**Kick-off: speed reducer for a robot joint**

Builders of six-axis robots want one closed unit that is both the gearbox and the bearing of an arm joint. Today they fit and align the two separately. We plan 5,000 a year at a works cost of at most €650.

**Duty**
- Ratio 81. Rated output 412 N m at 15 rpm; 1,029 N m at every start; 2,058 N m in a rare emergency stop.
- The arm puts 5,194 N of thrust and 1,666 N m of tilting moment on the output. No other bearing helps.
- Lost motion at the output: under 1 arcmin.
- Life: 30,000 h at 15 rpm and a mean effective torque of 200 N m.
- Indoors, 0 to 40 °C, any attitude, no lubricant leaking at the output.

**Input**
- The customer's servomotor sits on the joint's axis and gives 8 N m continuously, 20 N m at peak. The customer makes the driving piece on its shaft to our drawing.

**Fixed interfaces**
- Robot frame: 160 mm H7 bore, sixteen M8 bolts on a 175 mm circle, and two opposite locating pins on that circle, midway between bolts, from 7 mm pilot holes. The installer adds an AS568-258 O-ring on the motor side. Register true to the output axis within 0.03 mm.
- Arm: 50 mm spigot, 5 mm long; two opposite M14 screws on an 84 mm circle, and four on a 98 mm circle, 35° to either side of those; one 6 mm pin 30 mm from the centre, in line with the 84 mm pair. The arm's flat face covers the output face.

**Limits**
- 210 mm diameter, 85 mm length, 11 kg.

**Means**
We are a medium-sized transmission maker with machining, gear cutting, heat treatment, grinding, presswork and assembly. Foundries, forges, moulders, sintering firms, fabricators, bearing makers and specialist grinders supply us.

---

**What the joint asks**

1. **Input and life.** At 15 rpm the motor turns at 15 × 81 = 1,215 rpm. Allowing 75 % efficiency, rated torque needs 412 / (81 × 0.75) = 6.8 N m and a start 16.9 N m; the motor gives 8 and 20. Roller life goes with load to the power 10/3, so 30,000 h at 200 N m equals about 2,700 h at 412 N m.

**Getting 81 to 1 without lost motion**

2. **Cycloid output stage.** A two-stage planetary, 9 × 9, is the usual answer. Inside the 160 mm register its last ring gear is about 130 mm across, with planets on a 36.6 mm radius. With 0.04 mm of play in each mesh the output moves 0.04 / 36.6 rad = 3.8 arcmin. It loses. A cycloid disc touches many pins at once and can be ground to almost no clearance.

3. **Spur gears first.** A single cycloid stage would need 81 lobes and 82 pins. On a 66 mm radius their pitch is 5.1 mm, too little for 6 mm pins, and its eccentric would run twice as fast. I use a 24-tooth motor pinion driving two 48-tooth gears, then 40 pins and 39 lobes: 1 + 40 × 48/24 = 81. The cranks turn at 600 rpm relative to the carrier.

4. **Two discs, two cranks.** Opposed discs carry half the torque each and cancel each other's side pull. A third crank would spread the load, but adds a crank, a gear, two tapered bearings and two needle cages. The cost aim decides for two.

5. **Gears in the output face.** The M14 holes are drilled 26 mm deep, so the carrier plate is 30.5 mm thick anyway. Pockets 15 mm deep take the gears. Behind the motor side, a 7 mm gear and two 1 mm circlips would bring 76 mm to 85 mm before any clearance. The pinion, 26 mm over its tips, enters through a 30 mm bore.

**The pin ring and its microns**

6. **Pins and lobes.** Forty 6 mm pins lie on a 66 mm radius; the throw is 1.25 mm. The pin band's bore radius is 65.7 mm, so each groove reaches just past the pin's middle and holds it upright during assembly. Lobes clear the pins by 0.001 mm on the driving flanks and 0.008 mm at tips and roots.

7. **Iron housing.** Aluminium would save mass but expands about 12 × 10⁻⁶ per K more than steel. Over 20 K the pin circle would open by 0.016 mm in radius, many times the flank clearance. Ductile iron stays with the steel discs.

8. **Sort, don't chase tolerances.** Pins are matched to grooves, discs to pins and crank spacing, needles to their tracks, gears to splines. This costs gauging, but avoids holding every piece to a micron.

**Cranks under an emergency stop**

9. **Needles.** Each disc then carries 1,029 N m. Per crank, its couple gives 1,029 × 39/40 / 0.072 = 13.9 kN and its side pull 1,029 / 0.050 / 2 = 10.3 kN: about 25 kN with the radial part. Fourteen 6 × 10 mm rollers, rated 29.6 kN static, run directly on the eccentric and in the disc.

10. **Tapered bearings.** An ordinary 30202 fits the 15 and 35 mm diameters, but its 14.6 kN static rating is below the estimated 19.2 kN. Its set would last about 1,600 h at rated torque. I order bearings of those diameters with longer rollers, to C = 22.5 kN and C0 = 23 kN.

**Making the gearbox the arm's bearing**

11. **Ball rows inside.** A separate 160/120 mm steel ring, 20 mm thick, would add 1.4 kg and bring the length to 96 mm. Instead two angular contact rows run on grooves ground into carrier and hold flange. Back to back at 40°, with ball planes 39 mm apart, their effective span is 39 + 2 × 65 tan 40° = 148 mm, so the tilting moment makes 11.3 kN at each row. Face to face, the span would be 70 mm and the force 23.8 kN.

12. **One carrier from two halves.** Six 20 mm posts pass through 23 mm disc holes, with 0.25 mm left beyond the throw. Four M10 screws, class 12.9, at 73 N m clamp with about 73 / (0.2 × 0.010) = 36.5 kN each. At friction 0.12 and 42 mm radius they hold 736 N m. If half the stop torque crosses this joint, 1,029 N m, screws alone slip. Two 10 mm taper pins take the rest, 3.5 kN each, and keep the ground halves aligned.

13. **Grease and seals.** Grease suits any attitude. A 135 × 152 × 8 mm nitrile lip seal closes the output gap; the arm closes the gear pockets and the O-ring the frame joint.

**How each family is made**

- Housing: sand-cast ductile iron. One broach cuts all forty grooves, so the tool fixes their pitch; both bearing seats are ground from those grooves.
- Carrier and hold flange: forged 42CrMo4, as 5,000 a year pays for dies. Raceways are induction hardened; the pair is screwed and pinned, then finished as one.
- Discs: forged 16MnCr5, milled, carburised, press quenched. Crank bores are ground as a stack; a specialist form grinds the lobes from those bores.
- Cranks and gears: 16MnCr5 from bar, carburised. Splines and throws are timed together.
- Pins: cold-headed 100Cr6, hardened and ground in grades.
- Washers and shims: blanked spring steel, ground.
- Bought: main bearing rings and balls, tapered bearings, needle cages, seal, circlips, screws, taper pins.
- Cables and hoses: none. The pinion fills the centre, so the robot's cables pass outside.

**Building from the output side up**

1. Press the front main bearing into the housing and slide in the pins.
2. Lower this onto the carrier, posts up.
3. Fit each crank with its front needle cage, washer and tapered bearing, throws in phase.
4. Add front disc, rear needle cages, then the rear disc half a turn round.
5. Add rear washers, the chosen main shim and the rear main bearing.
6. Fit the hold flange, start the taper pins, tighten the screws, drive the taper pins home.
7. Fit the rear tapered bearings, chosen crank shims and bore circlips.
8. Turn over; fit seal, lower circlips, timed gears and upper circlips.

For service, the taper pins have M6 puller threads. Matched pieces stay together.

**Check against the brief**

- Ratio 81: met.
- Motor: 6.8 and 16.9 N m needed; efficiency to be tested. The customer's pinion still needs our drawing, with full-thickness teeth: the lost motion below allows them no thinning.
- Rated and starting torque: to be tested. I estimate 480 MPa of reversing stress in the crank's undercuts at a start, against about 600 MPa allowed.
- Emergency stop: to be tested; the crank bearings' static ratings exceed the estimated loads by about a fifth. The crank's undercuts then see twice the start's stress, 960 MPa; their strength against it has to be worked out before release.
- Thrust and tilting moment: to be tested. The raceways reach only 56 HRC, the price of leaving out inner rings. What they bear at that hardness, at once and over 30,000 h, must be calculated before release.
- Life: to be tested. Estimates at rated torque are 6,100 h for the tapered set and 6,800 h for the needles, about 3,500 h together, or 39,000 h at 200 N m. The main ball rows aren't in this sum. The bearing maker must confirm the special ratings.
- Lost motion: to be tested on every unit. Lobes 0.23, needles 0.35, splines 0.04 and spur teeth 0.14 make 0.76 arcmin; pressed bearings may add 0.2. Some units will need the next grade of discs.
- Leakage and temperature: to be tested; the output side depends on the arm's face, on a 1.5 mm land outside the gear pockets. The model has no seal there yet; a sealing compound must be specified. Rated torque makes 216 W of heat at 75 % efficiency; how hot the unit gets is still to be calculated.
- Frame and arm interfaces: sizes and hole patterns met: 160 h7, sixteen 9 mm holes on 175 mm, two 7 mm pilots midway; 50 H7, M14 on 84 and 98 mm, a 6 mm hole at 30 mm. The register is held to 0.03 mm from the front bearing seat; its truth to the output axis, bearings included, is to be tested. The housing alone may thus use up the brief's 0.03 mm, so before release the register must be held closer to that seat, by as much as the bearings run out and the rear seat lies off the front one; this costs grinding time. The model still has the register at 0.03 mm. The spigot must not exceed 5 mm, as the gears lie 1 mm beneath it.
- Size: met, 190 mm diameter of 210 and 76 mm length of 85.
- Mass: met, 9.3 kg nominal; the pieces add up to about 9.6 kg, of 11 allowed.
- Cost: not costed; the sum against €650 is due before release. Two cranks, integral raceways, near-shape blanks and sorting serve it.
- Supply risk: lobe grinding depends on an outside works, and groove and crank-bore tolerances are tighter than our processes normally hold, so every piece is gauged.

design.py (build123d, millimetres) builds the pieces and their assembly, and ends with product, the parts list, where each made piece names the folder of its shop programs. Its other words: bodies: what moves as one, the first standing still; joins: how the copies of a body hold; joints: a tree, each at 0 in the pose drawn; flexible: thin and springy; loops: pins that close a linkage; couples: gears, screws, belts and cables; order: each copy with the way it comes from, and how far; show: about six seconds of the product at work; stands: false if it is held, hung or bolted down; mounted: what a wall, door or bench holds; part_of: the larger machine; carries: the load of its use; yearly: how many are made in a year; spec: the ratings, loads, sizes and flows of such a product; tolerances: datums, sizes and fits that matter, by piece.

FILE: design.py
"""RV robot joint reducer, size 40E, ratio 81: 412 N m at 15 rpm."""
import math

from build123d import *


# Levels along the axis; z = 0 is the motor side. "Front" is the output side.
LENGTH = 76
MID = 33  # between the two discs
LEAD = 0.5  # lead-in chamfer of seats and holes
EDGE = 0.3  # broken edge
DRILL_POINT, REAM_STOCK = 140, 0.2

# Cycloid stage
PINS = 40
LOBES = PINS - 1
PIN_CIRCLE_R = 66
PIN_D, PIN_L = 6, 23.9  # sorted in grades of 0.001 to suit the housing's grooves
PIN_NOSE = (0.4, 0.6)  # lead-in at both ends, across and along
PIN_GROOVE_D = PIN_D + 0.001
PIN_BAND_D, PIN_BAND_W = 131.4, 24
BAND_Z = (MID - PIN_BAND_W / 2, MID + PIN_BAND_W / 2)
THROW = 1.25
# The lobes clear the pins by 0.008 at tips and roots, and by 0.001 on the flanks that drive.
# Backlash in arcmin, at the worst crank angle: lobes and grooves 0.23, needles 0.35, splines 0.04, spur teeth 0.14; under 1 in all.
PROFILE_OFFSET, PROFILE_SHIFT = -0.012, -0.02  # equidistant and radial correction of the lobes
LOBE_STATIONS = [k / 32 - 0.1 * math.sin(math.pi * k / 16) for k in range(33)]  # closer together in the roots
DISC_T = 11.9
DISC_WEB_D, DISC_RELIEF = 114, 0.25  # only the rims rub
POST_HOLE_D = 23

# Crankshaft
CRANK_R = 36
CRANK_SPOTS = [(CRANK_R, 0), (-CRANK_R, 0)]
ECCENTRIC_D, ECCENTRIC_W = 24, 12
CHEEK_Z = (MID - ECCENTRIC_W, MID + ECCENTRIC_W)
CONE_BORE = 15  # of the taper roller bearings
JOURNAL_D = CONE_BORE + 0.012  # m5
WAIST_D, UNDERCUT_D, UNDERCUT_W = 19, 14.2, 1  # round-bottomed run-outs for the grinding wheel; the undercuts' radius ends at the washer's bore
CRANK_TIP = 73
CENTRE_D, CENTRE_MOUTH, CENTRE_DEPTH = 1.6, 3.35, 3  # centre hole DIN 332 A1.6
SPLINE_TEETH, SPLINE_MODULE = 10, 1.25  # involute spline 15 x 10 x 1.25
SPLINE_D, SPLINE_ROOT_D, SPLINE_TOOTH = 14.9, 12.25, 2.65
# The hob stops with its axis level with the gear's underside, and runs out through the lower circlip's land into a neck
HOB_D, SPLINE_Z, NECK_D = 24, 61, 12
HOB_RUN_OUT = round(math.sqrt(HOB_D**2 - (HOB_D + SPLINE_ROOT_D - JOURNAL_D) ** 2) / 2, 1)
SPLINE_PLAY = 0.003  # a push fit on the flanks: gear and crank are paired to between 0 and 0.006
SPLINE_BORE_D, SPLINE_SPACE_D, SPLINE_SPACE = 12.5, 15.1, SPLINE_TOOTH + SPLINE_PLAY  # in the gear, as hardened
SPLINE_LEAD = 1  # chamfer under the gear's bore
WASHER_D, WASHER_BORE, WASHER_T = 32, 15.2, 1
SHIM_D, SHIM_BORE, SHIM_T = 34.7, 28, 1  # ground in grades to preload the crank bearings

# Spur stage; the pinion belongs on the robot's motor shaft and comes in through the centre bore
MODULE, PRESSURE_ANGLE, BACKLASH = 1, 20, 0.04
GEAR_TEETH = 48
PINION_TEETH = 2 * CRANK_R // MODULE - GEAR_TEETH
RATIO = 1 + PINS * GEAR_TEETH // PINION_TEETH
GEAR_D = MODULE * (GEAR_TEETH + 2)
GEAR_Z, GEAR_W = 63, 7
GEAR_HOLE_D, GEAR_HOLE_R, TIMING_HOLE_R = 4, 16, 12

# Bought parts
# The crank bearings have the bore and outside diameter of a 30202, and longer rollers; they are ordered to C = 22.5 kN and C0 = 23 kN
TAPER_D, TAPER_T, CONE_W, CUP_W, TAPER_CORNER = 35, 13, 12.5, 11, 0.6
TAPER_ROLLERS, TAPER_ROLLER_D, TAPER_ROLLER_L, CUP_ANGLE, ROLLER_LEAN = 14, 5, 10, 13.13, 10.93
TAPER_APEX, ROLLER_FROM_APEX = -58, 65.1
CUP_Z = (CHEEK_Z[0] - WASHER_T - TAPER_T, CHEEK_Z[1] + WASHER_T + TAPER_T)  # backs of the cups
JOURNAL_Z = (CUP_Z[0], GEAR_Z - HOB_RUN_OUT + LEAD)  # outer ends of the journals; the front one is whole under its rollers
# Each cage bears C = 28.9 kN and C0 = 29.6 kN: the four last 6,800 h at the rated torque, and take 25 kN each in an emergency stop
NEEDLE_CAGE_D, NEEDLE_CAGE_W, NEEDLES, NEEDLE_L = 36, 11.8, 14, 10
NEEDLE_PLAY = 0.003  # set by rollers in grades of 0.001
MAIN_D, MAIN_BORE, MAIN_W, MAIN_LIP = 145, 125, 10, 1.5  # outer ring
BALLS, BALL_D, BALL_CIRCLE_R, BALL_RISE, CONTACT_ANGLE = 36, 9.525, 65, 7, 40
BALL_CAGE_T, BALL_CAGE_W = 1, 11.4
RACE_R = 4.9  # radius of the ball grooves
MAIN_SHIM_D, MAIN_SHIM_T = 144, 1  # under the rear outer ring and clear of the radius in the seat's corner, ground in grades of 0.005
MAIN_PRELOAD = 0.02  # the shim is so much thicker than the gauged gap: 4.5 kN on the balls
MAIN_BACK_Z = (BAND_Z[0] - MAIN_SHIM_T, BAND_Z[1])  # backs of the outer rings
SEAL_D, SEAL_W, SEAL_Z = 152, 8, 58
SHAFT_CLIP_GROOVE_D, GROOVE_W, SHAFT_CLIP_T = 14.3, 1.1, 1  # DIN 471 15 x 1
SHAFT_CLIP_BACK, SHAFT_CLIP_LUG, SHAFT_CLIP_LUG_W, SHAFT_CLIP_EYE, SHAFT_CLIP_GAP = 2.2, 3.6, 3.4, 1.7, 3.3
BORE_CLIP_GROOVE_D, BORE_CLIP_GROOVE_W, BORE_CLIP_T = 37, 1.6, 1.5  # DIN 472 35 x 1.5
BORE_CLIP_BACK, BORE_CLIP_LUG, BORE_CLIP_EYE, BORE_CLIP_GAP = 3.4, 5.4, 2.5, 6.8
BORE_CLIP_Z = CUP_Z[0] - SHIM_T - BORE_CLIP_T
SCREW_D, SCREW_PITCH, SCREW_L, SCREW_HEAD_D, SCREW_KEY = 10, 1.5, 25, 16, 8  # ISO 4762
DOWEL_D, DOWEL_L, DOWEL_TAPER, DOWEL_IN_POST = 10, 30, 1 / 50, 14  # taper pin ISO 8736, named by its small end
DOWEL_THREAD, DOWEL_PITCH, DOWEL_TAPPED, DOWEL_BORED = 6, 1, 10, 16  # for the puller

# Ground seats
MAIN_SEAT_D, CUP_SEAT_D, DOWEL_GRIP = MAIN_D - 0.04, TAPER_D - 0.03, 0.01  # press fits
SLIDING_SEAT_D = TAPER_D  # the rear cups are sorted to it and pushed in by hand, so that the shims alone set them

# Housing
HOUSING_Z = (8, 67)
SPIGOT_D = 160  # h7 register of the 40E size, on both sides
FLANGE_D, FLANGE_Z = 190, (25, 45)
SPIGOT_FILLET = 1
REAR_CHAMFER = 1  # on flange and spigot, where the O-ring goes over it
BOLTS, BOLT_HOLE_D, BOLT_CIRCLE_R = 16, 9, 87.5  # for M8 on PCD 175
PILOT_D, PILOT_MOUTH = 7, 9  # for the robot's locating pins
O_RING_GROOVE_D, O_RING_GROOVE_W, O_RING_Z = 154.6, 4.8, 13  # for the installer's AS568-258 O-ring
SEAL_LEAD = 1.5  # length of the lead-in for the seal's case

# Output carrier and hold flange
OUTPUT_D, OUTPUT_CHAMFER, SEAL_TRACK_Z = 135, (0.7, 1.5), 58  # the seal's lips go on over a fitting sleeve
CENTRE_BORE_D = 30
REGISTER_D, REGISTER_DEPTH, RECESS_D = 50, 5.5, 47  # H7 register for the arm's spigot, 5 long at most; its floor lies above the gears
POCKET_D, POCKET_DEPTH = 58, 15
MOUNT_D, MOUNT_PITCH = 14, 2
MOUNT_DEPTH, MOUNT_DRILLED = 20, 26
MOUNT_INNER_R, MOUNT_OUTER_R, MOUNT_SPREAD = 42, 49, 35
LOCATOR_D, LOCATOR_R = 6, 30
LOCATOR_DEPTH = 12
POST_D, POST_R, POST_SPREAD, POST_L = 20, 42, 42, 25
POST_Z = (MID - POST_L / 2, MID + POST_L / 2)  # also the inner faces of hold flange and carrier
DOWEL_TIP = POST_Z[0] + DOWEL_IN_POST
MILL_FILLET = 0.76  # at the roots of the posts and the floors of the pockets
CUP_SHOULDER_D = 29
TURNED_FILLET = 1  # under the seal track and in the recess
SCREW_TAPPED, SCREW_DRILLED, DOWEL_SEAT_L, DOWEL_DRILLED = 18, 22, 16, 18  # depths in the posts
HOLD_D, HOLD_BOSS_D, HOLD_BOSS_H = 129, 114, 2  # HOLD_D is the shoulder of both inner raceways; the balls bear clear of it at twice the allowed tilting moment
SCREW_HOLE_D, COUNTERBORE_D, COUNTERBORE_DEPTH = 11, 18, 11
DOWEL_MOUTH_D, DOWEL_MOUTH_DEPTH = 12, 5  # counterbore round the taper pins' ends

HOUSING_TURN = -5.8
CRANK_TURN = -4
CLIP_TURNS = (145, 138)


def polar(radius, degrees):
    return radius * math.cos(math.radians(degrees)), radius * math.sin(math.radians(degrees))


SIDES = (90, 270)  # the two groups of posts and of output holes lie square to the cranks
BOLT_SPOTS = [polar(BOLT_CIRCLE_R, 360 / BOLTS * k) for k in range(BOLTS)]
PILOT_SPOTS = [polar(BOLT_CIRCLE_R, side - 180 / BOLTS) for side in SIDES]
PIN_SPOTS = [polar(PIN_CIRCLE_R, 360 / PINS * k + CRANK_TURN / PINS - HOUSING_TURN) for k in range(PINS)]
MOUNT_SPOTS = [polar(MOUNT_OUTER_R if k else MOUNT_INNER_R, side + k * MOUNT_SPREAD) for side in SIDES for k in (-1, 0, 1)]
DOWEL_SPOTS = [polar(POST_R, side) for side in SIDES]
SCREW_SPOTS = [polar(POST_R, side + k * POST_SPREAD) for side in SIDES for k in (-1, 1)]
POST_SPOTS = [polar(POST_R, side + k * POST_SPREAD) for side in SIDES for k in (-1, 0, 1)]
GEAR_HOLE_SPOTS = [(GEAR_HOLE_R, 0), (0, TIMING_HOLE_R), (-GEAR_HOLE_R, 0)]

# The grooves are a little wider than the balls, and their centres lie on the line of contact
RACE_SHIFT = polar(RACE_R - BALL_D / 2, CONTACT_ANGLE)
RACE_CIRCLE_R = BALL_CIRCLE_R + RACE_SHIFT[0]
RACE_RISE = BALL_RISE - RACE_SHIFT[1] - MAIN_PRELOAD / 2
RACE_Z = (MAIN_BACK_Z[0] - RACE_RISE, MAIN_BACK_Z[1] + RACE_RISE)
RACE_LAND_D = 2 * (RACE_CIRCLE_R - RACE_R)
RACE_H = math.sqrt(RACE_R**2 - (RACE_CIRCLE_R - HOLD_D / 2) ** 2)  # from the groove's floor to its shoulder

ON_BASE = (Align.CENTER, Align.CENTER, Align.MIN)


def round_step(d, z0, z1, mode=Mode.ADD):
    """A cylinder between two levels."""
    with Locations((0, 0, z0)):
        Cylinder(d / 2, z1 - z0, align=ON_BASE, mode=mode)


def rims(builder, *places):
    """The circular edges at the given (diameter, level) places."""
    circles = builder.edges().filter_by(GeomType.CIRCLE)
    return [e for e in circles if any(abs(2 * e.radius - d) + abs(e.arc_center.Z - z) < 1e-4 for d, z in places)]


def from_above(spots, z):
    return Locations(*[Pos(x, y, z) for x, y in spots])


def from_below(spots, z):
    return Locations(*[Pos(x, y, z) * Rot(180, 0, 0) for x, y in spots])


def chamfered_hole(d, depth, lead=LEAD):
    CounterSinkHole(d / 2, d / 2 + lead, depth, 90)


def drilled_hole(d, depth):
    """A blind hole that ends in the drill's point."""
    round_step(d, -depth, 0, Mode.SUBTRACT)
    with from_below([(0, 0)], -depth):
        Cone(d / 2, 0, d / 2 / math.tan(math.radians(DRILL_POINT / 2)), align=ON_BASE, mode=Mode.SUBTRACT)


def dowel_hole_d(z):
    """The taper runs on through hold flange and post."""
    return DOWEL_D - DOWEL_GRIP + (DOWEL_TIP - z) * DOWEL_TAPER


def dowel_holes(z0, z1):
    with from_above(DOWEL_SPOTS, z0):
        Cone(dowel_hole_d(z0) / 2, dowel_hole_d(z1) / 2, z1 - z0, align=ON_BASE, mode=Mode.SUBTRACT)


def raceway_section(face_z, race_z, way):
    """Half section of a carrier half, from its inner face over the ball groove to the groove's shoulder."""
    floor, shoulder = (RACE_LAND_D / 2, race_z), (HOLD_D / 2, race_z + way * RACE_H)
    with BuildSketch(Plane.XZ) as section:
        with BuildLine():
            Polyline(shoulder, (0, shoulder[1]), (0, face_z), (floor[0], face_z), floor)
            RadiusArc(floor, shoulder, way * RACE_R)
        make_face()
    return section.sketch


def involute_outline(module, teeth, root_d, tip_d, thickness):
    """Involute teeth of the given thickness on the pitch circle; the first points along +y."""
    alpha = math.radians(PRESSURE_ANGLE)
    base_r = module * teeth / 2 * math.cos(alpha)
    flank = []
    for step in range(5):
        r = (root_d + (tip_d - root_d) * step / 4) / 2
        roll = math.acos(base_r / r)
        flank.append((r, math.degrees(thickness / (module * teeth) + math.tan(alpha) - alpha - math.tan(roll) + roll)))
    with BuildSketch() as outline:
        with BuildLine():
            for k in range(teeth):
                at, pitch = 90 + 360 / teeth * k, 360 / teeth
                rising = Spline(*[polar(r, at - half) for r, half in flank])
                falling = Spline(*[polar(r, at + half) for r, half in reversed(flank)])
                ThreePointArc(rising @ 1, polar(tip_d / 2, at), falling @ 0)
                ThreePointArc(falling @ 1, polar(root_d / 2, at + pitch / 2), polar(root_d / 2, at + pitch - flank[0][1]))
        make_face()
    return outline.sketch


def cycloid_point(lobe):
    """The disc's outline, so many lobes on from the root at +x: the path of a pin's centre, offset by the pin."""
    t, circle_r, pin_r = 2 * math.pi * lobe / LOBES, PIN_CIRCLE_R + PROFILE_SHIFT, PIN_D / 2 + PROFILE_OFFSET
    slow, fast = Vector(math.cos(t), math.sin(t)), Vector(math.cos(PINS * t), math.sin(PINS * t))
    point = slow * circle_r - fast * THROW - (slow * circle_r - fast * THROW * PINS).normalized() * pin_r
    return point.X, point.Y


def make_housing():
    with BuildPart() as housing:
        round_step(SPIGOT_D, *HOUSING_Z)
        round_step(FLANGE_D, *FLANGE_Z)
        round_step(PIN_BAND_D, *BAND_Z, Mode.SUBTRACT)
        round_step(MAIN_SEAT_D, HOUSING_Z[0], BAND_Z[0], Mode.SUBTRACT)
        round_step(MAIN_SEAT_D, BAND_Z[1], SEAL_Z, Mode.SUBTRACT)
        round_step(SEAL_D, SEAL_Z, HOUSING_Z[1], Mode.SUBTRACT)
        with from_below([(0, 0)], HOUSING_Z[1]):
            Cone(SEAL_D / 2 + LEAD, SEAL_D / 2, SEAL_LEAD, align=ON_BASE, mode=Mode.SUBTRACT)
        with BuildSketch(Plane.XZ):
            with Locations((O_RING_GROOVE_D / 2, O_RING_Z)):
                Rectangle(SPIGOT_D - O_RING_GROOVE_D, O_RING_GROOVE_W, align=Align.MIN)
        revolve(axis=Axis.Z, mode=Mode.SUBTRACT)
        for end, face, edge in zip(HOUSING_Z, FLANGE_Z, (REAR_CHAMFER, LEAD)):
            chamfer(rims(housing, (SPIGOT_D, end), (FLANGE_D, face)), edge)
        chamfer(rims(housing, (MAIN_SEAT_D, HOUSING_Z[0]), (MAIN_SEAT_D, SEAL_Z)), LEAD)
        fillet(rims(housing, *[(SPIGOT_D, z) for z in FLANGE_Z]), SPIGOT_FILLET)
        with from_below(PIN_SPOTS, BAND_Z[0]):
            chamfered_hole(PIN_GROOVE_D, PIN_BAND_W, EDGE)
        with from_above(BOLT_SPOTS, FLANGE_Z[1]):
            chamfered_hole(BOLT_HOLE_D, FLANGE_Z[1] - FLANGE_Z[0])
        for face in (from_above(PILOT_SPOTS, FLANGE_Z[1]), from_below(PILOT_SPOTS, FLANGE_Z[0])):
            with face:
                chamfered_hole(PILOT_D, FLANGE_Z[1] - FLANGE_Z[0], (PILOT_MOUTH - PILOT_D) / 2)
    return housing.part


def make_output_carrier():
    with BuildPart() as carrier:
        revolve(raceway_section(POST_Z[1], RACE_Z[1], 1), Axis.Z)
        round_step(HOLD_D, RACE_Z[1] + RACE_H, SEAL_TRACK_Z)
        round_step(OUTPUT_D, SEAL_TRACK_Z, LENGTH - OUTPUT_CHAMFER[1])
        with Locations((0, 0, LENGTH - OUTPUT_CHAMFER[1])):
            Cone(OUTPUT_D / 2, OUTPUT_D / 2 - OUTPUT_CHAMFER[0], OUTPUT_CHAMFER[1], align=ON_BASE)
        with Locations(*POST_SPOTS):
            round_step(POST_D, *POST_Z)
        fillet(rims(carrier, (POST_D, POST_Z[1])), MILL_FILLET)
        fillet(rims(carrier, (HOLD_D, SEAL_TRACK_Z)), TURNED_FILLET)
        chamfer(rims(carrier, (RACE_LAND_D, POST_Z[1]), (OUTPUT_D, SEAL_TRACK_Z), (POST_D, POST_Z[0])), LEAD)
        # Output side
        with from_above(CRANK_SPOTS, LENGTH):
            chamfered_hole(POCKET_D, POCKET_DEPTH, EDGE)
            Hole(CUP_SHOULDER_D / 2)
        fillet(rims(carrier, (POCKET_D, LENGTH - POCKET_DEPTH)), MILL_FILLET)
        with BuildSketch(Plane.XZ) as recess:
            with Locations((0, LENGTH - POCKET_DEPTH)):
                Rectangle(RECESS_D / 2, POCKET_DEPTH, align=Align.MIN)
            fillet(recess.vertices().group_by(Axis.X)[-1].sort_by(Axis.Y)[0], TURNED_FILLET)
        revolve(axis=Axis.Z, mode=Mode.SUBTRACT)
        with from_above([(0, 0)], LENGTH - POCKET_DEPTH):
            chamfered_hole(CENTRE_BORE_D, LENGTH)
        with from_above([(0, 0)], LENGTH):
            chamfered_hole(REGISTER_D, REGISTER_DEPTH, EDGE)
        with from_above(MOUNT_SPOTS, LENGTH):
            chamfered_hole(MOUNT_D, MOUNT_DEPTH)
            drilled_hole(MOUNT_D - MOUNT_PITCH, MOUNT_DRILLED)
        with from_above([(0, -LOCATOR_R)], LENGTH):
            drilled_hole(LOCATOR_D, LOCATOR_DEPTH)
            chamfered_hole(LOCATOR_D, LOCATOR_DEPTH, EDGE)
        # Post side
        chamfer(rims(carrier, (CENTRE_BORE_D, POST_Z[1])), LEAD)
        with from_below(CRANK_SPOTS, POST_Z[1]):
            chamfered_hole(CUP_SEAT_D, CUP_Z[1] - POST_Z[1])
        with from_below(SCREW_SPOTS, POST_Z[0]):
            chamfered_hole(SCREW_D, SCREW_TAPPED)
            drilled_hole(SCREW_D - SCREW_PITCH, SCREW_DRILLED)
        with from_below(DOWEL_SPOTS, POST_Z[0]):
            drilled_hole(DOWEL_D - REAM_STOCK, DOWEL_DRILLED)
            CounterSinkHole((DOWEL_D - REAM_STOCK) / 2, dowel_hole_d(POST_Z[0]) / 2 + LEAD, DOWEL_DRILLED, 90)
        dowel_holes(POST_Z[0], POST_Z[0] + DOWEL_SEAT_L)
    return carrier.part


def make_hold_flange():
    with BuildPart() as flange:
        revolve(raceway_section(POST_Z[0], RACE_Z[0], -1), Axis.Z)
        round_step(HOLD_D, HOLD_BOSS_H, RACE_Z[0] - RACE_H)
        round_step(HOLD_BOSS_D, 0, HOLD_BOSS_H)
        round_step(CENTRE_BORE_D, 0, POST_Z[0], Mode.SUBTRACT)
        chamfer(rims(flange, (RACE_LAND_D, POST_Z[0]), (HOLD_D, HOLD_BOSS_H), (HOLD_BOSS_D, 0), (CENTRE_BORE_D, 0)), LEAD)
        with from_below(CRANK_SPOTS, 0):
            chamfered_hole(SLIDING_SEAT_D, POST_Z[0])
        with Locations(*CRANK_SPOTS):
            round_step(BORE_CLIP_GROOVE_D, BORE_CLIP_Z, BORE_CLIP_Z + BORE_CLIP_GROOVE_W, Mode.SUBTRACT)
        with from_below(SCREW_SPOTS, 0):
            chamfered_hole(COUNTERBORE_D, COUNTERBORE_DEPTH, EDGE)
            Hole(SCREW_HOLE_D / 2)
        fillet(rims(flange, (COUNTERBORE_D, COUNTERBORE_DEPTH)), MILL_FILLET)
        with from_below(DOWEL_SPOTS, 0):
            chamfered_hole(DOWEL_MOUTH_D, DOWEL_MOUTH_DEPTH, EDGE)
        dowel_holes(DOWEL_MOUTH_DEPTH, POST_Z[0])
    return flange.part


def make_cycloid_disc():
    """Both discs are ground as one stack, and the rear one is fitted half a turn round."""
    # The lobes are form ground after hardening by an outside works, as the shop has no machine for it
    with BuildPart() as disc:
        with BuildSketch(Plane.XY.rotated((0, 0, 90))):  # a root lies square to the cranks, at +y
            with BuildLine():
                for k in range(LOBES):
                    Spline(*[cycloid_point(k + part) for part in LOBE_STATIONS])
            make_face()
        extrude(amount=DISC_T, dir=(0, 0, 1))
        chamfer(disc.edges().filter_by(GeomType.BSPLINE), EDGE)  # leads the lobes in between the pins
        for face in (from_below([(0, 0)], DISC_T), from_above([(0, 0)], 0)):
            with face:
                Cone(DISC_WEB_D / 2 + DISC_RELIEF, DISC_WEB_D / 2, DISC_RELIEF, align=ON_BASE, mode=Mode.SUBTRACT)
        Hole(CENTRE_BORE_D / 2)
        with Locations(*CRANK_SPOTS):
            Hole(NEEDLE_CAGE_D / 2)
        with Locations(*POST_SPOTS):
            Hole(POST_HOLE_D / 2)
        mouths = [(d, z) for d in (CENTRE_BORE_D, NEEDLE_CAGE_D) for z in (DISC_RELIEF, DISC_T - DISC_RELIEF)]
        chamfer(rims(disc, *mouths), EDGE)
    return disc.part


def make_ring_pin():
    across, along = PIN_NOSE
    with BuildPart() as pin:
        with BuildSketch(Plane.XZ):
            Polygon((0, 0), (PIN_D / 2 - across, 0), (PIN_D / 2, along), (PIN_D / 2, PIN_L - along), (PIN_D / 2 - across, PIN_L), (0, PIN_L), align=None)
        revolve(axis=Axis.Z)
    return pin.part


def make_crankshaft():
    """The front eccentric and the first spline tooth point along +y."""
    with BuildPart() as crank:
        round_step(SPLINE_D, SPLINE_Z, CRANK_TIP)
        chamfer(rims(crank, (SPLINE_D, CRANK_TIP)), LEAD)
        extrude(involute_outline(SPLINE_MODULE, SPLINE_TEETH, SPLINE_ROOT_D, JOURNAL_D, SPLINE_TOOTH), CRANK_TIP, dir=(0, 0, 1), mode=Mode.INTERSECT)
        round_step(NECK_D, JOURNAL_Z[1], SPLINE_Z)
        round_step(JOURNAL_D, *JOURNAL_Z)
        chamfer(rims(crank, *[(JOURNAL_D, z) for z in JOURNAL_Z]), LEAD)
        with Locations((0, THROW)):
            round_step(ECCENTRIC_D, MID, CHEEK_Z[1])
        with Locations((0, -THROW)):
            round_step(ECCENTRIC_D, CHEEK_Z[0], MID)
        with BuildSketch(Plane.XZ):  # undercuts, waist and circlip grooves
            with Locations((UNDERCUT_D / 2, CHEEK_Z[0] - UNDERCUT_W), (UNDERCUT_D / 2, CHEEK_Z[1]), (WAIST_D / 2, MID - UNDERCUT_W / 2)):
                SlotOverall(ECCENTRIC_D / 2, UNDERCUT_W, align=Align.MIN)
            with Locations((SHAFT_CLIP_GROOVE_D / 2, GEAR_Z - GROOVE_W), (SHAFT_CLIP_GROOVE_D / 2, GEAR_Z + GEAR_W)):
                Rectangle(GROOVE_W, GROOVE_W, align=Align.MIN)
        revolve(axis=Axis.Z, mode=Mode.SUBTRACT)
        chamfer(rims(crank, *[(ECCENTRIC_D, z) for z in CHEEK_Z]), EDGE)
        for end in (from_above([(0, 0)], CRANK_TIP), from_below([(0, 0)], CUP_Z[0])):
            with end:
                drilled_hole(CENTRE_D, CENTRE_DEPTH)
                CounterSinkHole(CENTRE_D / 2, CENTRE_MOUTH / 2, CENTRE_DEPTH, 60)
    return crank.part


def make_spur_gear():
    """The first spline space lies under the middle hole, at +y."""
    with BuildPart() as gear:
        teeth = involute_outline(MODULE, GEAR_TEETH, GEAR_D - 4.5 * MODULE, GEAR_D, math.pi * MODULE / 2 - BACKLASH)
        extrude(teeth, GEAR_W, dir=(0, 0, 1))
        spline = involute_outline(SPLINE_MODULE, SPLINE_TEETH, SPLINE_BORE_D, SPLINE_SPACE_D, SPLINE_SPACE)
        extrude(spline, GEAR_W, dir=(0, 0, 1), mode=Mode.SUBTRACT)
        with from_below([(0, 0)], 0):
            chamfered_hole(SPLINE_BORE_D, GEAR_W, SPLINE_LEAD)
        with from_above(GEAR_HOLE_SPOTS, GEAR_W):
            chamfered_hole(GEAR_HOLE_D, GEAR_W)
    return gear.part


def flat_ring(d, bore, thickness):
    with BuildPart() as ring:
        with BuildSketch():
            Circle(d / 2)
            Circle(bore / 2, mode=Mode.SUBTRACT)
        extrude(amount=thickness)
    return ring.part


def make_crank_washer():
    return flat_ring(WASHER_D, WASHER_BORE, WASHER_T)


def make_crank_shim():
    return flat_ring(SHIM_D, SHIM_BORE, SHIM_T)


def make_main_shim():
    """It lies on the pin band, where it guides pins and discs, so its grade leaves their end play alone."""
    return flat_ring(MAIN_SHIM_D, MAIN_BORE, MAIN_SHIM_T)


def make_main_bearing_outer_ring():
    """Its back lies on z = 0; that of the front ring guides pins and discs."""
    centre = Vector(BALL_CIRCLE_R - RACE_SHIFT[0], BALL_RISE + RACE_SHIFT[1])
    with BuildPart() as ring:
        with BuildSketch(Plane.XZ):
            with BuildLine():
                groove = CenterArc(centre, RACE_R, 0, -2 * CONTACT_ANGLE)
                Polyline(groove @ 1, (MAIN_BORE / 2, MAIN_LIP), (MAIN_BORE / 2, 0), (MAIN_D / 2, 0), (MAIN_D / 2, MAIN_W), (centre.X + RACE_R, MAIN_W), groove @ 0)
            make_face()
        revolve(axis=Axis.Z)
        chamfer(rims(ring, (MAIN_D, 0), (MAIN_D, MAIN_W)), LEAD)
    return ring.part


def make_main_bearing_balls():
    with BuildPart() as balls:
        with BuildSketch(Plane.XZ):  # conical cage
            with Locations((BALL_CIRCLE_R, BALL_RISE)):
                Rectangle(BALL_CAGE_T, BALL_CAGE_W, rotation=-CONTACT_ANGLE)
        revolve(axis=Axis.Z)
        with Locations((0, 0, BALL_RISE)):
            with PolarLocations(BALL_CIRCLE_R, BALLS, 180 / BALLS):
                Sphere(BALL_D / 2, rotation=(0, 90 + CONTACT_ANGLE, 0))
    return balls.part


def make_taper_bearing_outer_ring():
    slope = math.tan(math.radians(CUP_ANGLE))
    with BuildPart() as cup:
        round_step(TAPER_D, 0, CUP_W)
        fillet(rims(cup, (TAPER_D, 0)), TAPER_CORNER)
        Cone(0.01 - TAPER_APEX * slope, 0.01 + (CUP_W - TAPER_APEX) * slope, CUP_W, align=ON_BASE, mode=Mode.SUBTRACT)
    return cup.part


def make_taper_bearing_inner_ring():
    """Cone, rollers and cage; the cone's back lies at z = TAPER_T."""
    taper = math.tan(math.radians(CUP_ANGLE - ROLLER_LEAN))
    slope = math.tan(math.radians(2 * ROLLER_LEAN - CUP_ANGLE))
    cage_w, thin = 0.92 * CONE_W, 0.12 * TAPER_ROLLER_D
    ends = [ROLLER_FROM_APEX + way * TAPER_ROLLER_L / 2 for way in (-1, 1)]
    low, high = [TAPER_APEX + end * math.hypot(1, taper) / math.hypot(1, slope) for end in ends]  # the raceway lies between two ribs
    r_low, r_high = [(z - TAPER_APEX) * slope + 0.05 for z in (low, high)]
    cage_r, rib_r = (CONE_BORE + TAPER_D) / 4 + 0.2 * TAPER_ROLLER_D, r_high + 0.35 * TAPER_ROLLER_D
    flare = cage_w / 2 * math.tan(math.radians(ROLLER_LEAN))
    with BuildPart() as cone:
        with Locations((0, 0, TAPER_APEX + polar(ROLLER_FROM_APEX, ROLLER_LEAN)[0])):
            Cone(cage_r - flare, cage_r + flare, cage_w)
            Cone(cage_r - flare - thin, cage_r + flare - thin, cage_w, mode=Mode.SUBTRACT)
        with PolarLocations(0, TAPER_ROLLERS):
            with Locations(Pos(0, 0, TAPER_APEX) * Rot(0, ROLLER_LEAN, 0) * Pos(0, 0, ROLLER_FROM_APEX)):
                Cone(ends[0] * taper, ends[1] * taper, TAPER_ROLLER_L)
        with BuildSketch(Plane.XZ):
            Polygon((CONE_BORE / 2, TAPER_T - CONE_W), (r_low + thin, TAPER_T - CONE_W), (r_low + thin, low), (r_low, low),
                    (r_high, high), (rib_r, high), (rib_r, TAPER_T), (CONE_BORE / 2, TAPER_T), align=None)
        revolve(axis=Axis.Z)
        fillet(rims(cone, (CONE_BORE, TAPER_T)), TAPER_CORNER)
    return cone.part


def make_needle_bearing():
    """Rollers and cage, about their middle plane; they run straight on the eccentric and in the disc."""
    pitch_r, needle_d = (NEEDLE_CAGE_D + ECCENTRIC_D) / 4, (NEEDLE_CAGE_D - ECCENTRIC_D - NEEDLE_PLAY) / 2
    with BuildPart() as cage:
        Cylinder(pitch_r + needle_d / 4, NEEDLE_CAGE_W)
        Cylinder(pitch_r - needle_d / 4, NEEDLE_CAGE_W, mode=Mode.SUBTRACT)
        with PolarLocations(pitch_r, NEEDLES):
            Cylinder(needle_d / 2, NEEDLE_L)
    return cage.part


def make_lip_seal():
    """The open side with the garter spring stands on z = 0; the lips are drawn as they sit on the carrier."""
    case = [(0.1, 1), (0.72, 1), (0.76, 0.96), (0.8, 1), (0.94, 1), (1, 0.92), (1, 0.1), (0.93, 0), (0.76, 0), (0.76, 0.72)]
    lips = [(0.3, 0.72), (0.24, 0.58), (0.28, 0.44), (0.28, 0.24), (0.34, 0.2), (0.34, 0.12), (0.28, 0.05), (0.22, 0.05), (0, 0.28), (0.16, 0.72), (0, 0.9), (0, 0.96)]
    room = (SEAL_D - OUTPUT_D) / 2
    with BuildPart() as seal:
        with BuildSketch(Plane.XZ):
            with BuildLine():
                Polyline(*[(OUTPUT_D / 2 + across * room, up * SEAL_W) for across, up in reversed(case + lips)], close=True)
            make_face()
            with Locations((OUTPUT_D / 2 + 0.32 * room, 0.34 * SEAL_W)):
                Circle(0.07 * SEAL_W)
        revolve(axis=Axis.Z)
    return seal.part


def make_gear_circlip():
    """Sprung into its groove; the gap is at -y."""
    inner, across = SHAFT_CLIP_GROOVE_D / 2, (SHAFT_CLIP_GAP + SHAFT_CLIP_LUG_W) / 2
    down = math.sqrt((inner + SHAFT_CLIP_LUG - SHAFT_CLIP_EYE) ** 2 - across**2)
    with BuildPart() as clip:
        with BuildSketch() as flat:
            with Locations((0, 0.2 * SHAFT_CLIP_BACK)):
                Circle(inner + 0.8 * SHAFT_CLIP_BACK)  # the ring thins towards its lugs
            with Locations((-across, -0.6 * inner), (across, -0.6 * inner)):
                Rectangle(SHAFT_CLIP_LUG_W, inner + SHAFT_CLIP_LUG, align=(Align.CENTER, Align.MAX))
            Circle(inner + SHAFT_CLIP_LUG, mode=Mode.INTERSECT)
            Circle(inner, mode=Mode.SUBTRACT)
            Rectangle(SHAFT_CLIP_GAP, 2 * inner, align=(Align.CENTER, Align.MAX), mode=Mode.SUBTRACT)
            fillet(flat.vertices(), 0.15 * SHAFT_CLIP_BACK)
            with Locations((-across, -down), (across, -down)):
                Circle(SHAFT_CLIP_EYE / 2, mode=Mode.SUBTRACT)
        extrude(amount=SHAFT_CLIP_T)
    return clip.part


def make_bore_circlip():
    """Sprung into its groove; the gap is at -y."""
    outer = BORE_CLIP_GROOVE_D / 2
    reach, across = outer - BORE_CLIP_LUG + BORE_CLIP_EYE, BORE_CLIP_GAP / 2 + BORE_CLIP_EYE
    turn = math.degrees(math.asin(across / reach))
    with BuildPart() as clip:
        with BuildSketch() as flat:
            Circle(outer + BORE_CLIP_BACK)
            with Locations((0, -0.2 * BORE_CLIP_BACK)):
                Circle(outer - 0.8 * BORE_CLIP_BACK, mode=Mode.SUBTRACT)  # the ring thins towards its lugs
            with Locations(Rot(0, 0, turn) * Pos(-BORE_CLIP_GAP / 4, -outer)):
                Rectangle(2 * BORE_CLIP_EYE + BORE_CLIP_GAP / 2, 2 * BORE_CLIP_LUG)
            mirror(about=Plane.YZ)
            Circle(outer, mode=Mode.INTERSECT)
            Rectangle(BORE_CLIP_GAP, 2 * outer, align=(Align.CENTER, Align.MAX), mode=Mode.SUBTRACT)
            fillet(flat.vertices(), 0.2 * BORE_CLIP_BACK)
            with Locations(polar(reach, 270 - turn), polar(reach, 270 + turn)):
                Circle(BORE_CLIP_EYE / 2, mode=Mode.SUBTRACT)
        extrude(amount=BORE_CLIP_T)
    return clip.part


def make_carrier_screw():
    with BuildPart() as screw:
        round_step(SCREW_D, -SCREW_L, 0)
        round_step(SCREW_HEAD_D, 0, SCREW_D)
        chamfer(rims(screw, (SCREW_D, -SCREW_L)), 0.6)
        chamfer(rims(screw, (SCREW_HEAD_D, SCREW_D)), 0.9)
        with BuildSketch(Plane.XY.offset(SCREW_D)):
            RegularPolygon(SCREW_KEY / 2, 6, major_radius=False)
        extrude(amount=-0.55 * SCREW_D, mode=Mode.SUBTRACT)
    return screw.part


def make_dowel_pin():
    large_d = DOWEL_D + DOWEL_L * DOWEL_TAPER
    with BuildPart() as pin:
        Cone(DOWEL_D / 2, large_d / 2, DOWEL_L, align=ON_BASE)
        chamfer(rims(pin, (DOWEL_D, 0), (large_d, DOWEL_L)), LEAD)
        with from_above([(0, 0)], DOWEL_L):
            chamfered_hole(DOWEL_THREAD, DOWEL_TAPPED, EDGE)
            drilled_hole(DOWEL_THREAD - DOWEL_PITCH, DOWEL_BORED)
    return pin.part

FLIP = Rot(180, 0, 0)
CRANKS = [Pos(*spot) for spot in CRANK_SPOTS]
FRONT_THROW = Vector(polar(THROW, 90 + CRANK_TURN))
DISC_PLAY = (PIN_BAND_W - 2 * DISC_T) / 3
FRONT_DISC = FRONT_THROW + (0, 0, MID + DISC_PLAY / 2)
REAR_DISC = -FRONT_THROW + (0, 0, BAND_Z[0] + DISC_PLAY)

if __name__ == "__main__":
    housing, carrier, hold_flange = make_housing(), make_output_carrier(), make_hold_flange()
    disc, pin, crank, gear = make_cycloid_disc(), make_ring_pin(), make_crankshaft(), make_spur_gear()
    washer, shim, seal, needles = make_crank_washer(), make_crank_shim(), make_lip_seal(), make_needle_bearing()
    main_ring, balls, main_shim = make_main_bearing_outer_ring(), make_main_bearing_balls(), make_main_shim()
    cup, cone = make_taper_bearing_outer_ring(), make_taper_bearing_inner_ring()
    gear_clip, bore_clip, screw, dowel = make_gear_circlip(), make_bore_circlip(), make_carrier_screw(), make_dowel_pin()
    main_places = [Pos(0, 0, MAIN_BACK_Z[1]), Pos(0, 0, MAIN_BACK_Z[0]) * FLIP]
    taper_places = [at * end for end in (Pos(0, 0, CUP_Z[1]) * FLIP, Pos(0, 0, CUP_Z[0])) for at in CRANKS]
    assembly = Compound(children=[
        Location((0, 0, 0), (0, 0, HOUSING_TURN)) * housing,  # Housing-1
        Location((0, 0, 0)) * carrier,  # Output carrier-1
        Location((0, 0, 0)) * hold_flange,  # Hold flange-1
        Location(FRONT_DISC) * disc,  # Cycloid disc-1
        Location(REAR_DISC, (0, 0, 180)) * disc,  # Cycloid disc-2
        *[Rot(0, 0, HOUSING_TURN) * Pos(x, y, MID - PIN_L / 2) * pin for x, y in PIN_SPOTS],  # Ring pin
        *[at * Rot(0, 0, CRANK_TURN) * crank for at in CRANKS],  # Crankshaft
        *[at * Pos(0, 0, GEAR_Z) * Rot(0, 0, CRANK_TURN) * gear for at in CRANKS],  # Spur gear
        *[at * Pos(0, 0, z) * washer for z in (CHEEK_Z[1], CHEEK_Z[0] - WASHER_T) for at in CRANKS],  # Crank washer
        *[at * Pos(0, 0, CUP_Z[0] - SHIM_T) * shim for at in CRANKS],  # Crank shim
        Location((0, 0, MAIN_BACK_Z[0])) * main_shim,  # Main shim-1
        *[at * main_ring for at in main_places],  # Main bearing outer ring
        *[at * balls for at in main_places],  # Main bearing balls
        *[at * cup for at in taper_places],  # Taper bearing outer ring
        *[at * cone for at in taper_places],  # Taper bearing inner ring
        *[at * Pos(FRONT_THROW * way + (0, 0, MID + way * ECCENTRIC_W / 2)) * needles for way in (1, -1) for at in CRANKS],  # Needle bearing
        Location((0, 0, SEAL_Z)) * seal,  # Lip seal-1
        *[at * Pos(0, 0, z) * Rot(0, 0, turn) * gear_clip for z in (GEAR_Z + GEAR_W, GEAR_Z - SHAFT_CLIP_T) for at, turn in zip(CRANKS, CLIP_TURNS)],  # Gear circlip
        *[at * Pos(0, 0, BORE_CLIP_Z) * Rot(0, 0, -90) * bore_clip for at in CRANKS],  # Bore circlip
        *[Pos(x, y, COUNTERBORE_DEPTH) * FLIP * screw for x, y in SCREW_SPOTS],  # Carrier screw, thread lock
        *[Pos(x, y, DOWEL_TIP) * FLIP * dowel for x, y in DOWEL_SPOTS],  # Dowel pin
    ])


def copies(name, *numbers):
    return [f"{name}-{n}" for n in numbers]


def crank_body(n):
    """Crank 1 is the right one, 2 the left; of its paired parts, n is at the front and n + 2 behind."""
    pairs = ("Crank washer", "Taper bearing inner ring", "Needle bearing", "Gear circlip")
    return [f"Crankshaft-{n}", f"Spur gear-{n}", *[copy for name in pairs for copy in copies(name, n, n + 2)]]


def eccentric(disc_place, n):
    """The middle of crank n's eccentric in that disc."""
    return list(disc_place + (*CRANK_SPOTS[n - 1], DISC_T / 2))


def put(way, *names):
    return {"put": list(names), "from": way, "travel": LENGTH}


def taper_bearing(n):
    return f"Taper bearing outer ring-{n}", f"Taper bearing inner ring-{n}"


def main_bearing(n):
    return f"Main bearing outer ring-{n}", f"Main bearing balls-{n}"


def round_fit(d, z, size, spot=(0, 0), **more):
    """The band on a diameter as drawn; "position" is the zone of its axis to the piece's datums."""
    return {"at": [*spot, z], "d": d, "size": size, **more}


def level(radius, z, within, **more):
    return {"at": [0, radius, z], "place": within, **more}


FRONT, REAR = [0, 0, 1], [0, 0, -1]
RATED_TORQUE, STARTING_TORQUE, STOP_TORQUE, TILTING_MOMENT = 412, 1029, 2058, 1666  # N m
RATED_THRUST, EFFICIENCY = 5194, 0.75  # N
MAIN_BEARING = "angular contact ball bearing for RV reducers, without inner ring, outer ring 145 x 10, ball circle 130, 40 deg"
SCREW = "Carrier screw, thread lock"
TAPER_BEARING = "taper roller bearing for RV cranks, 15 x 35 x 13, 14 rollers 5 x 10"

product = {
    "name": f"RV robot joint reducer 40E, ratio {RATIO}",
    "yearly": 5000,
    "pieces": {
        "Housing": {"folder": "housing", "material": "ductile iron", "finish": "ground steel"},
        "Output carrier": {"folder": "output_carrier", "material": "alloy steel 42CrMo4", "finish": "bright steel"},
        "Hold flange": {"folder": "hold_flange", "material": "alloy steel 42CrMo4", "finish": "bright steel"},
        "Cycloid disc": {"folder": "cycloid_disc", "material": "case-hardening steel 16MnCr5", "finish": "ground steel"},
        "Ring pin": {"folder": "ring_pin", "material": "bearing steel 100Cr6", "finish": "ground steel"},
        "Crankshaft": {"folder": "crankshaft", "material": "case-hardening steel 16MnCr5", "finish": "ground steel"},
        "Spur gear": {"folder": "spur_gear", "material": "case-hardening steel 16MnCr5", "finish": "ground steel"},
        "Crank washer": {"folder": "crank_washer", "material": "spring steel", "finish": "ground steel"},
        "Crank shim": {"folder": "crank_shim", "material": "spring steel", "finish": "ground steel"},
        "Main shim": {"folder": "main_shim", "material": "spring steel", "finish": "ground steel"},
        "Main bearing outer ring": {"bought": MAIN_BEARING, "material": "bearing steel 100Cr6", "finish": "ground steel", "grams": 160},
        "Main bearing balls": {"bought": MAIN_BEARING, "material": "bearing steel 100Cr6 balls in a steel cage", "finish": "bright steel", "grams": 145},
        "Taper bearing outer ring": {"bought": TAPER_BEARING, "material": "bearing steel 100Cr6", "finish": "ground steel", "grams": 17},
        "Taper bearing inner ring": {"bought": TAPER_BEARING, "material": "bearing steel 100Cr6 ring and rollers, pressed steel cage", "finish": "ground steel", "grams": 42},
        "Needle bearing": {"bought": "needle roller and cage bearing for RV cranks K24x36x12, 24 x 36 x 12, 14 rollers 6 x 10", "material": "bearing steel 100Cr6 needles in a steel cage", "finish": "bright steel", "grams": 38},
        "Lip seal": {"bought": "rotary shaft seal 135 x 152 x 8, type AS, nbr", "material": "rubber NBR", "finish": "black rubber", "grams": 65},
        "Gear circlip": {"bought": "shaft circlip DIN 471 15 x 1, groove 14.3 x 1.1", "material": "spring steel", "finish": "blackened spring steel", "grams": 0.72, "flexible": True},
        "Bore circlip": {"bought": "bore circlip DIN 472 35 x 1.5, groove 37 x 1.6", "material": "spring steel", "finish": "blackened spring steel", "grams": 3.3, "flexible": True},
        SCREW: {"bought": "ISO4762 M10x25"},  # class 12.9, tightened to 73 N m
        "Dowel pin": {"bought": "hardened taper dowel pin 10 x 30 with internal thread, 1:50, steel, ISO 8736 A", "material": "hardened steel, 60 HRC", "finish": "ground steel", "grams": 16,
                      "threads": [{"male": False, "d": DOWEL_THREAD, "pitch": DOWEL_PITCH, "from": [0, 0, DOWEL_L], "to": [0, 0, DOWEL_L - DOWEL_TAPPED]}]},
    },
    "bodies": {
        "housing": ["Housing-1"],
        "carrier": ["Output carrier-1", "Hold flange-1", *copies(SCREW, 1, 2, 3, 4), *copies("Dowel pin", 1, 2), *copies("Main bearing balls", 1, 2),
                    *copies("Taper bearing outer ring", 1, 2, 3, 4), *copies("Crank shim", 1, 2), *copies("Bore circlip", 1, 2)],
        "right crank": crank_body(1),
        "left crank": crank_body(2),
        "front disc": ["Cycloid disc-1"],
        "rear disc": ["Cycloid disc-2"],
    },
    "joins": [
        ["Lip seal-1", "Housing-1", "press"],
        *[[ring, "Housing-1", "press"] for ring in copies("Main bearing outer ring", 1, 2)],
        *[[ring, "Output carrier-1", "press"] for ring in copies("Taper bearing outer ring", 1, 2)],
        *[[ring, f"Crankshaft-{n}", "press"] for n in (1, 2) for ring in copies("Taper bearing inner ring", n, n + 2)],
        *[[dowel_pin, half, "press"] for dowel_pin in copies("Dowel pin", 1, 2) for half in ("Output carrier-1", "Hold flange-1")],
    ],
    "joints": [
        {"name": "Output", "type": "hinge", "on": "housing", "moves": "carrier", "at": [0, 0, MID], "axis": FRONT},
        {"name": "right crank", "type": "hinge", "on": "carrier", "moves": "right crank", "at": [*CRANK_SPOTS[0], MID], "axis": FRONT},
        {"name": "left crank", "type": "hinge", "on": "carrier", "moves": "left crank", "at": [*CRANK_SPOTS[1], MID], "axis": FRONT},
        {"name": "front disc", "type": "hinge", "on": "right crank", "moves": "front disc", "at": eccentric(FRONT_DISC, 1), "axis": FRONT},
        {"name": "rear disc", "type": "hinge", "on": "right crank", "moves": "rear disc", "at": eccentric(REAR_DISC, 1), "axis": FRONT},
    ],
    "loops": [
        {"between": ["front disc", "left crank"], "at": eccentric(FRONT_DISC, 2), "axis": FRONT},
        {"between": ["rear disc", "left crank"], "at": eccentric(REAR_DISC, 2), "axis": FRONT},
    ],
    # The lobes roll on the pins: this turns the carrier, and keeps the discs square to it
    "couples": [
        {"follows": "output", "drive": "right crank", "ratio": -1 / PINS, "between": ["Cycloid disc-1", "Ring pin-11"]},
        {"follows": "front disc", "drive": "right crank", "ratio": -1, "between": ["Cycloid disc-1", "Ring pin-11"]},
    ],
    # Beforehand the pins are chosen to the grooves, the pair of discs to the pins and to the carrier's crank spacing, the needles to bores and eccentrics, the gears to the cranks' splines.
    # The main shim is chosen from three gauged heights: the pinned carrier over both raceways, the pin band, and both bearings in a master seat.
    "order": [
        {"put": ["Output carrier-1"]},
        {"group": "case", "steps": [{"put": ["Housing-1"]}, put(FRONT, *main_bearing(1)),
                                    put(REAR, *copies("Ring pin", *range(1, PINS + 1)))]},  # the grooves reach past the pins' middles and keep them upright
        put(REAR, "@case"),
        *[step for n in (1, 2) for step in (
            {"group": f"crank {n}", "steps": [{"put": [f"Crankshaft-{n}"]}, put(FRONT, f"Needle bearing-{n}"), put(FRONT, f"Crank washer-{n}"), put(FRONT, *taper_bearing(n))]},
            put(REAR, f"@crank {n}"))],
        put(REAR, "Cycloid disc-1"),
        put(REAR, *copies("Needle bearing", 3, 4)),
        put(REAR, "Cycloid disc-2"),
        put(REAR, *copies("Crank washer", 3, 4)),
        put(REAR, "Main shim-1"),
        put(REAR, *main_bearing(2)),
        put(REAR, "Hold flange-1"),
        put(REAR, *copies("Dowel pin", 1, 2)),  # started by hand, and driven home once the screws have drawn the flange down
        put(REAR, *copies(SCREW, 1, 2, 3, 4)),
        put(REAR, *taper_bearing(3)),  # the cone is pressed on with the crank's tip on an anvil, and the cup slides in after it
        put(REAR, *taper_bearing(4)),
        put(REAR, *copies("Crank shim", 1, 2)),  # chosen from the gauged gap between cup and groove
        put(REAR, *copies("Bore circlip", 1, 2)),
        put(FRONT, "Lip seal-1"),
        put(FRONT, *copies("Gear circlip", 3, 4)),
        put(FRONT, *copies("Spur gear", 1, 2)),  # both with their middle holes the same way
        put(FRONT, *copies("Gear circlip", 1, 2)),
    ],
    "show": [{"move": {"right crank": -90 * PINS}, "seconds": 6, "steady": True}],
    "tolerances": {  # grooves, lobes, crank spacings, throws and needle raceways are also gauged, and sorted in steps of 0.001
        "Housing": {"general": "ISO 2768-mK", "datums": [[0, MAIN_D / 2 - 2, BAND_Z[1]], [MAIN_SEAT_D / 2, 0, RACE_Z[1]]], "features": [
            *[round_fit(SPIGOT_D, z, "h7", position=0.03, ra=1.6) for z in (O_RING_Z - 2, SEAL_Z)],
            *[round_fit(MAIN_SEAT_D, z, "H5", position=0.008, ra=0.8) for z in RACE_Z],
            *[round_fit(PIN_GROOVE_D, MID, "JS5", spot, position=0.005, ra=0.8) for spot in PIN_SPOTS],
            round_fit(SEAL_D, SEAL_Z + SEAL_W / 2, "H8", position=0.05, ra=1.6),
            level(MAIN_D / 2 - 2, BAND_Z[0], 0.01)]},
        "Output carrier": {"general": "ISO 2768-mK", "datums": [[0, HOLD_BOSS_D / 2, LENGTH], [0, REGISTER_D / 2, LENGTH - REGISTER_DEPTH / 2]], "features": [
            round_fit(REGISTER_D, LENGTH - REGISTER_DEPTH / 2, "H7", ra=1.6),
            round_fit(OUTPUT_D, SEAL_Z + SEAL_W / 2, "h8", position=0.02, ra=0.4),  # plunge ground, without lead
            round_fit(RACE_LAND_D, RACE_Z[1] - 2, "js5", position=0.008, ra=0.2),  # one wheel forms land and ball groove
            *[round_fit(CUP_SEAT_D, CUP_Z[1] - CUP_W / 2, "H5", spot, position=0.008, ra=0.8) for spot in CRANK_SPOTS],
            level(POST_R + POST_D / 2 - 2, POST_Z[0], 0.01)]},
        "Hold flange": {"general": "ISO 2768-mK", "datums": [[0, HOLD_BOSS_D / 2, POST_Z[0]], [RACE_LAND_D / 2, 0, RACE_Z[0] + 2]], "features": [
            round_fit(RACE_LAND_D, RACE_Z[0] + 2, "js5", position=0.008, ra=0.2),
            *[round_fit(SLIDING_SEAT_D, CUP_Z[0] + CUP_W / 2, "JS5", spot, position=0.008, ra=0.8) for spot in CRANK_SPOTS]]},
        "Cycloid disc": {"general": "ISO 2768-mK", "datums": [[0, DISC_WEB_D / 2 + 2, 0], *[[*spot, DISC_T / 2] for spot in CRANK_SPOTS]], "features": [
            *[round_fit(NEEDLE_CAGE_D, DISC_T / 2, "JS5", spot, position=0.005, ra=0.2) for spot in CRANK_SPOTS],
            level(DISC_WEB_D / 2 + 2, DISC_T, 0.005, ra=0.4)]},
        # Each throw is 1.25 within 0.002, and lies within 0.02 deg of the line through the first spline tooth
        "Crankshaft": {"general": "ISO 2768-fH", "datums": [[WAIST_D / 2, 0, CHEEK_Z[1]], [JOURNAL_D / 2, 0, JOURNAL_Z[1] - CONE_W / 2]], "features": [
            *[round_fit(JOURNAL_D, z, "js5", position=0.004, ra=0.4) for z in (JOURNAL_Z[0] + CONE_W / 2, JOURNAL_Z[1] - CONE_W / 2)],
            *[round_fit(ECCENTRIC_D, MID + way * ECCENTRIC_W / 2, "js5", (0, way * THROW), position=0.004, ra=0.2) for way in (1, -1)]]},
        "Ring pin": {"general": "ISO 2768-fH", "features": [round_fit(PIN_D, PIN_L / 2, "js5", ra=0.2), level(0, PIN_L, 0.02)]},
        "Spur gear": {"general": "ISO 2768-fH", "datums": [[0, -TIMING_HOLE_R, 0]], "features": [level(-TIMING_HOLE_R, GEAR_W, 0.01)]},
        "Main shim": {"general": "ISO 2768-fH", "datums": [[0, BALL_CIRCLE_R, 0]], "features": [level(BALL_CIRCLE_R, MAIN_SHIM_T, 0.005)]},
        "together": [["Output carrier", "Hold flange"]],  # taper pin holes and cup seats are ground through both at once
    },
    "carries": [{"on": ["Output carrier-1"], "newtons": RATED_THRUST}],
    "stands": False,
    "mounted": ["Housing-1"],
    "part_of": "industrial robot arm",
    "spec": {
        "size": [FLANGE_D, FLANGE_D, LENGTH],
        "grams": 9300,
        "mates": [["Housing-1", "PCD 175"]],
        "loads": [*[{"joint": "output", "newton_metres": torque} for torque in (STARTING_TORQUE, STOP_TORQUE)],
                  {"on": "Output carrier-1", "newtons": RATED_THRUST, "way": REAR, "at": [0, round(1000 * TILTING_MOMENT / RATED_THRUST), LENGTH]}],
        "work": [{"drive": "right crank", "by": "motor", "out": "output", "travel": 360 / PINS, "newtons": 1000 * RATED_TORQUE,
                  "rated": round(1000 * RATED_TORQUE / PINS / EFFICIENCY)}],
    },
}
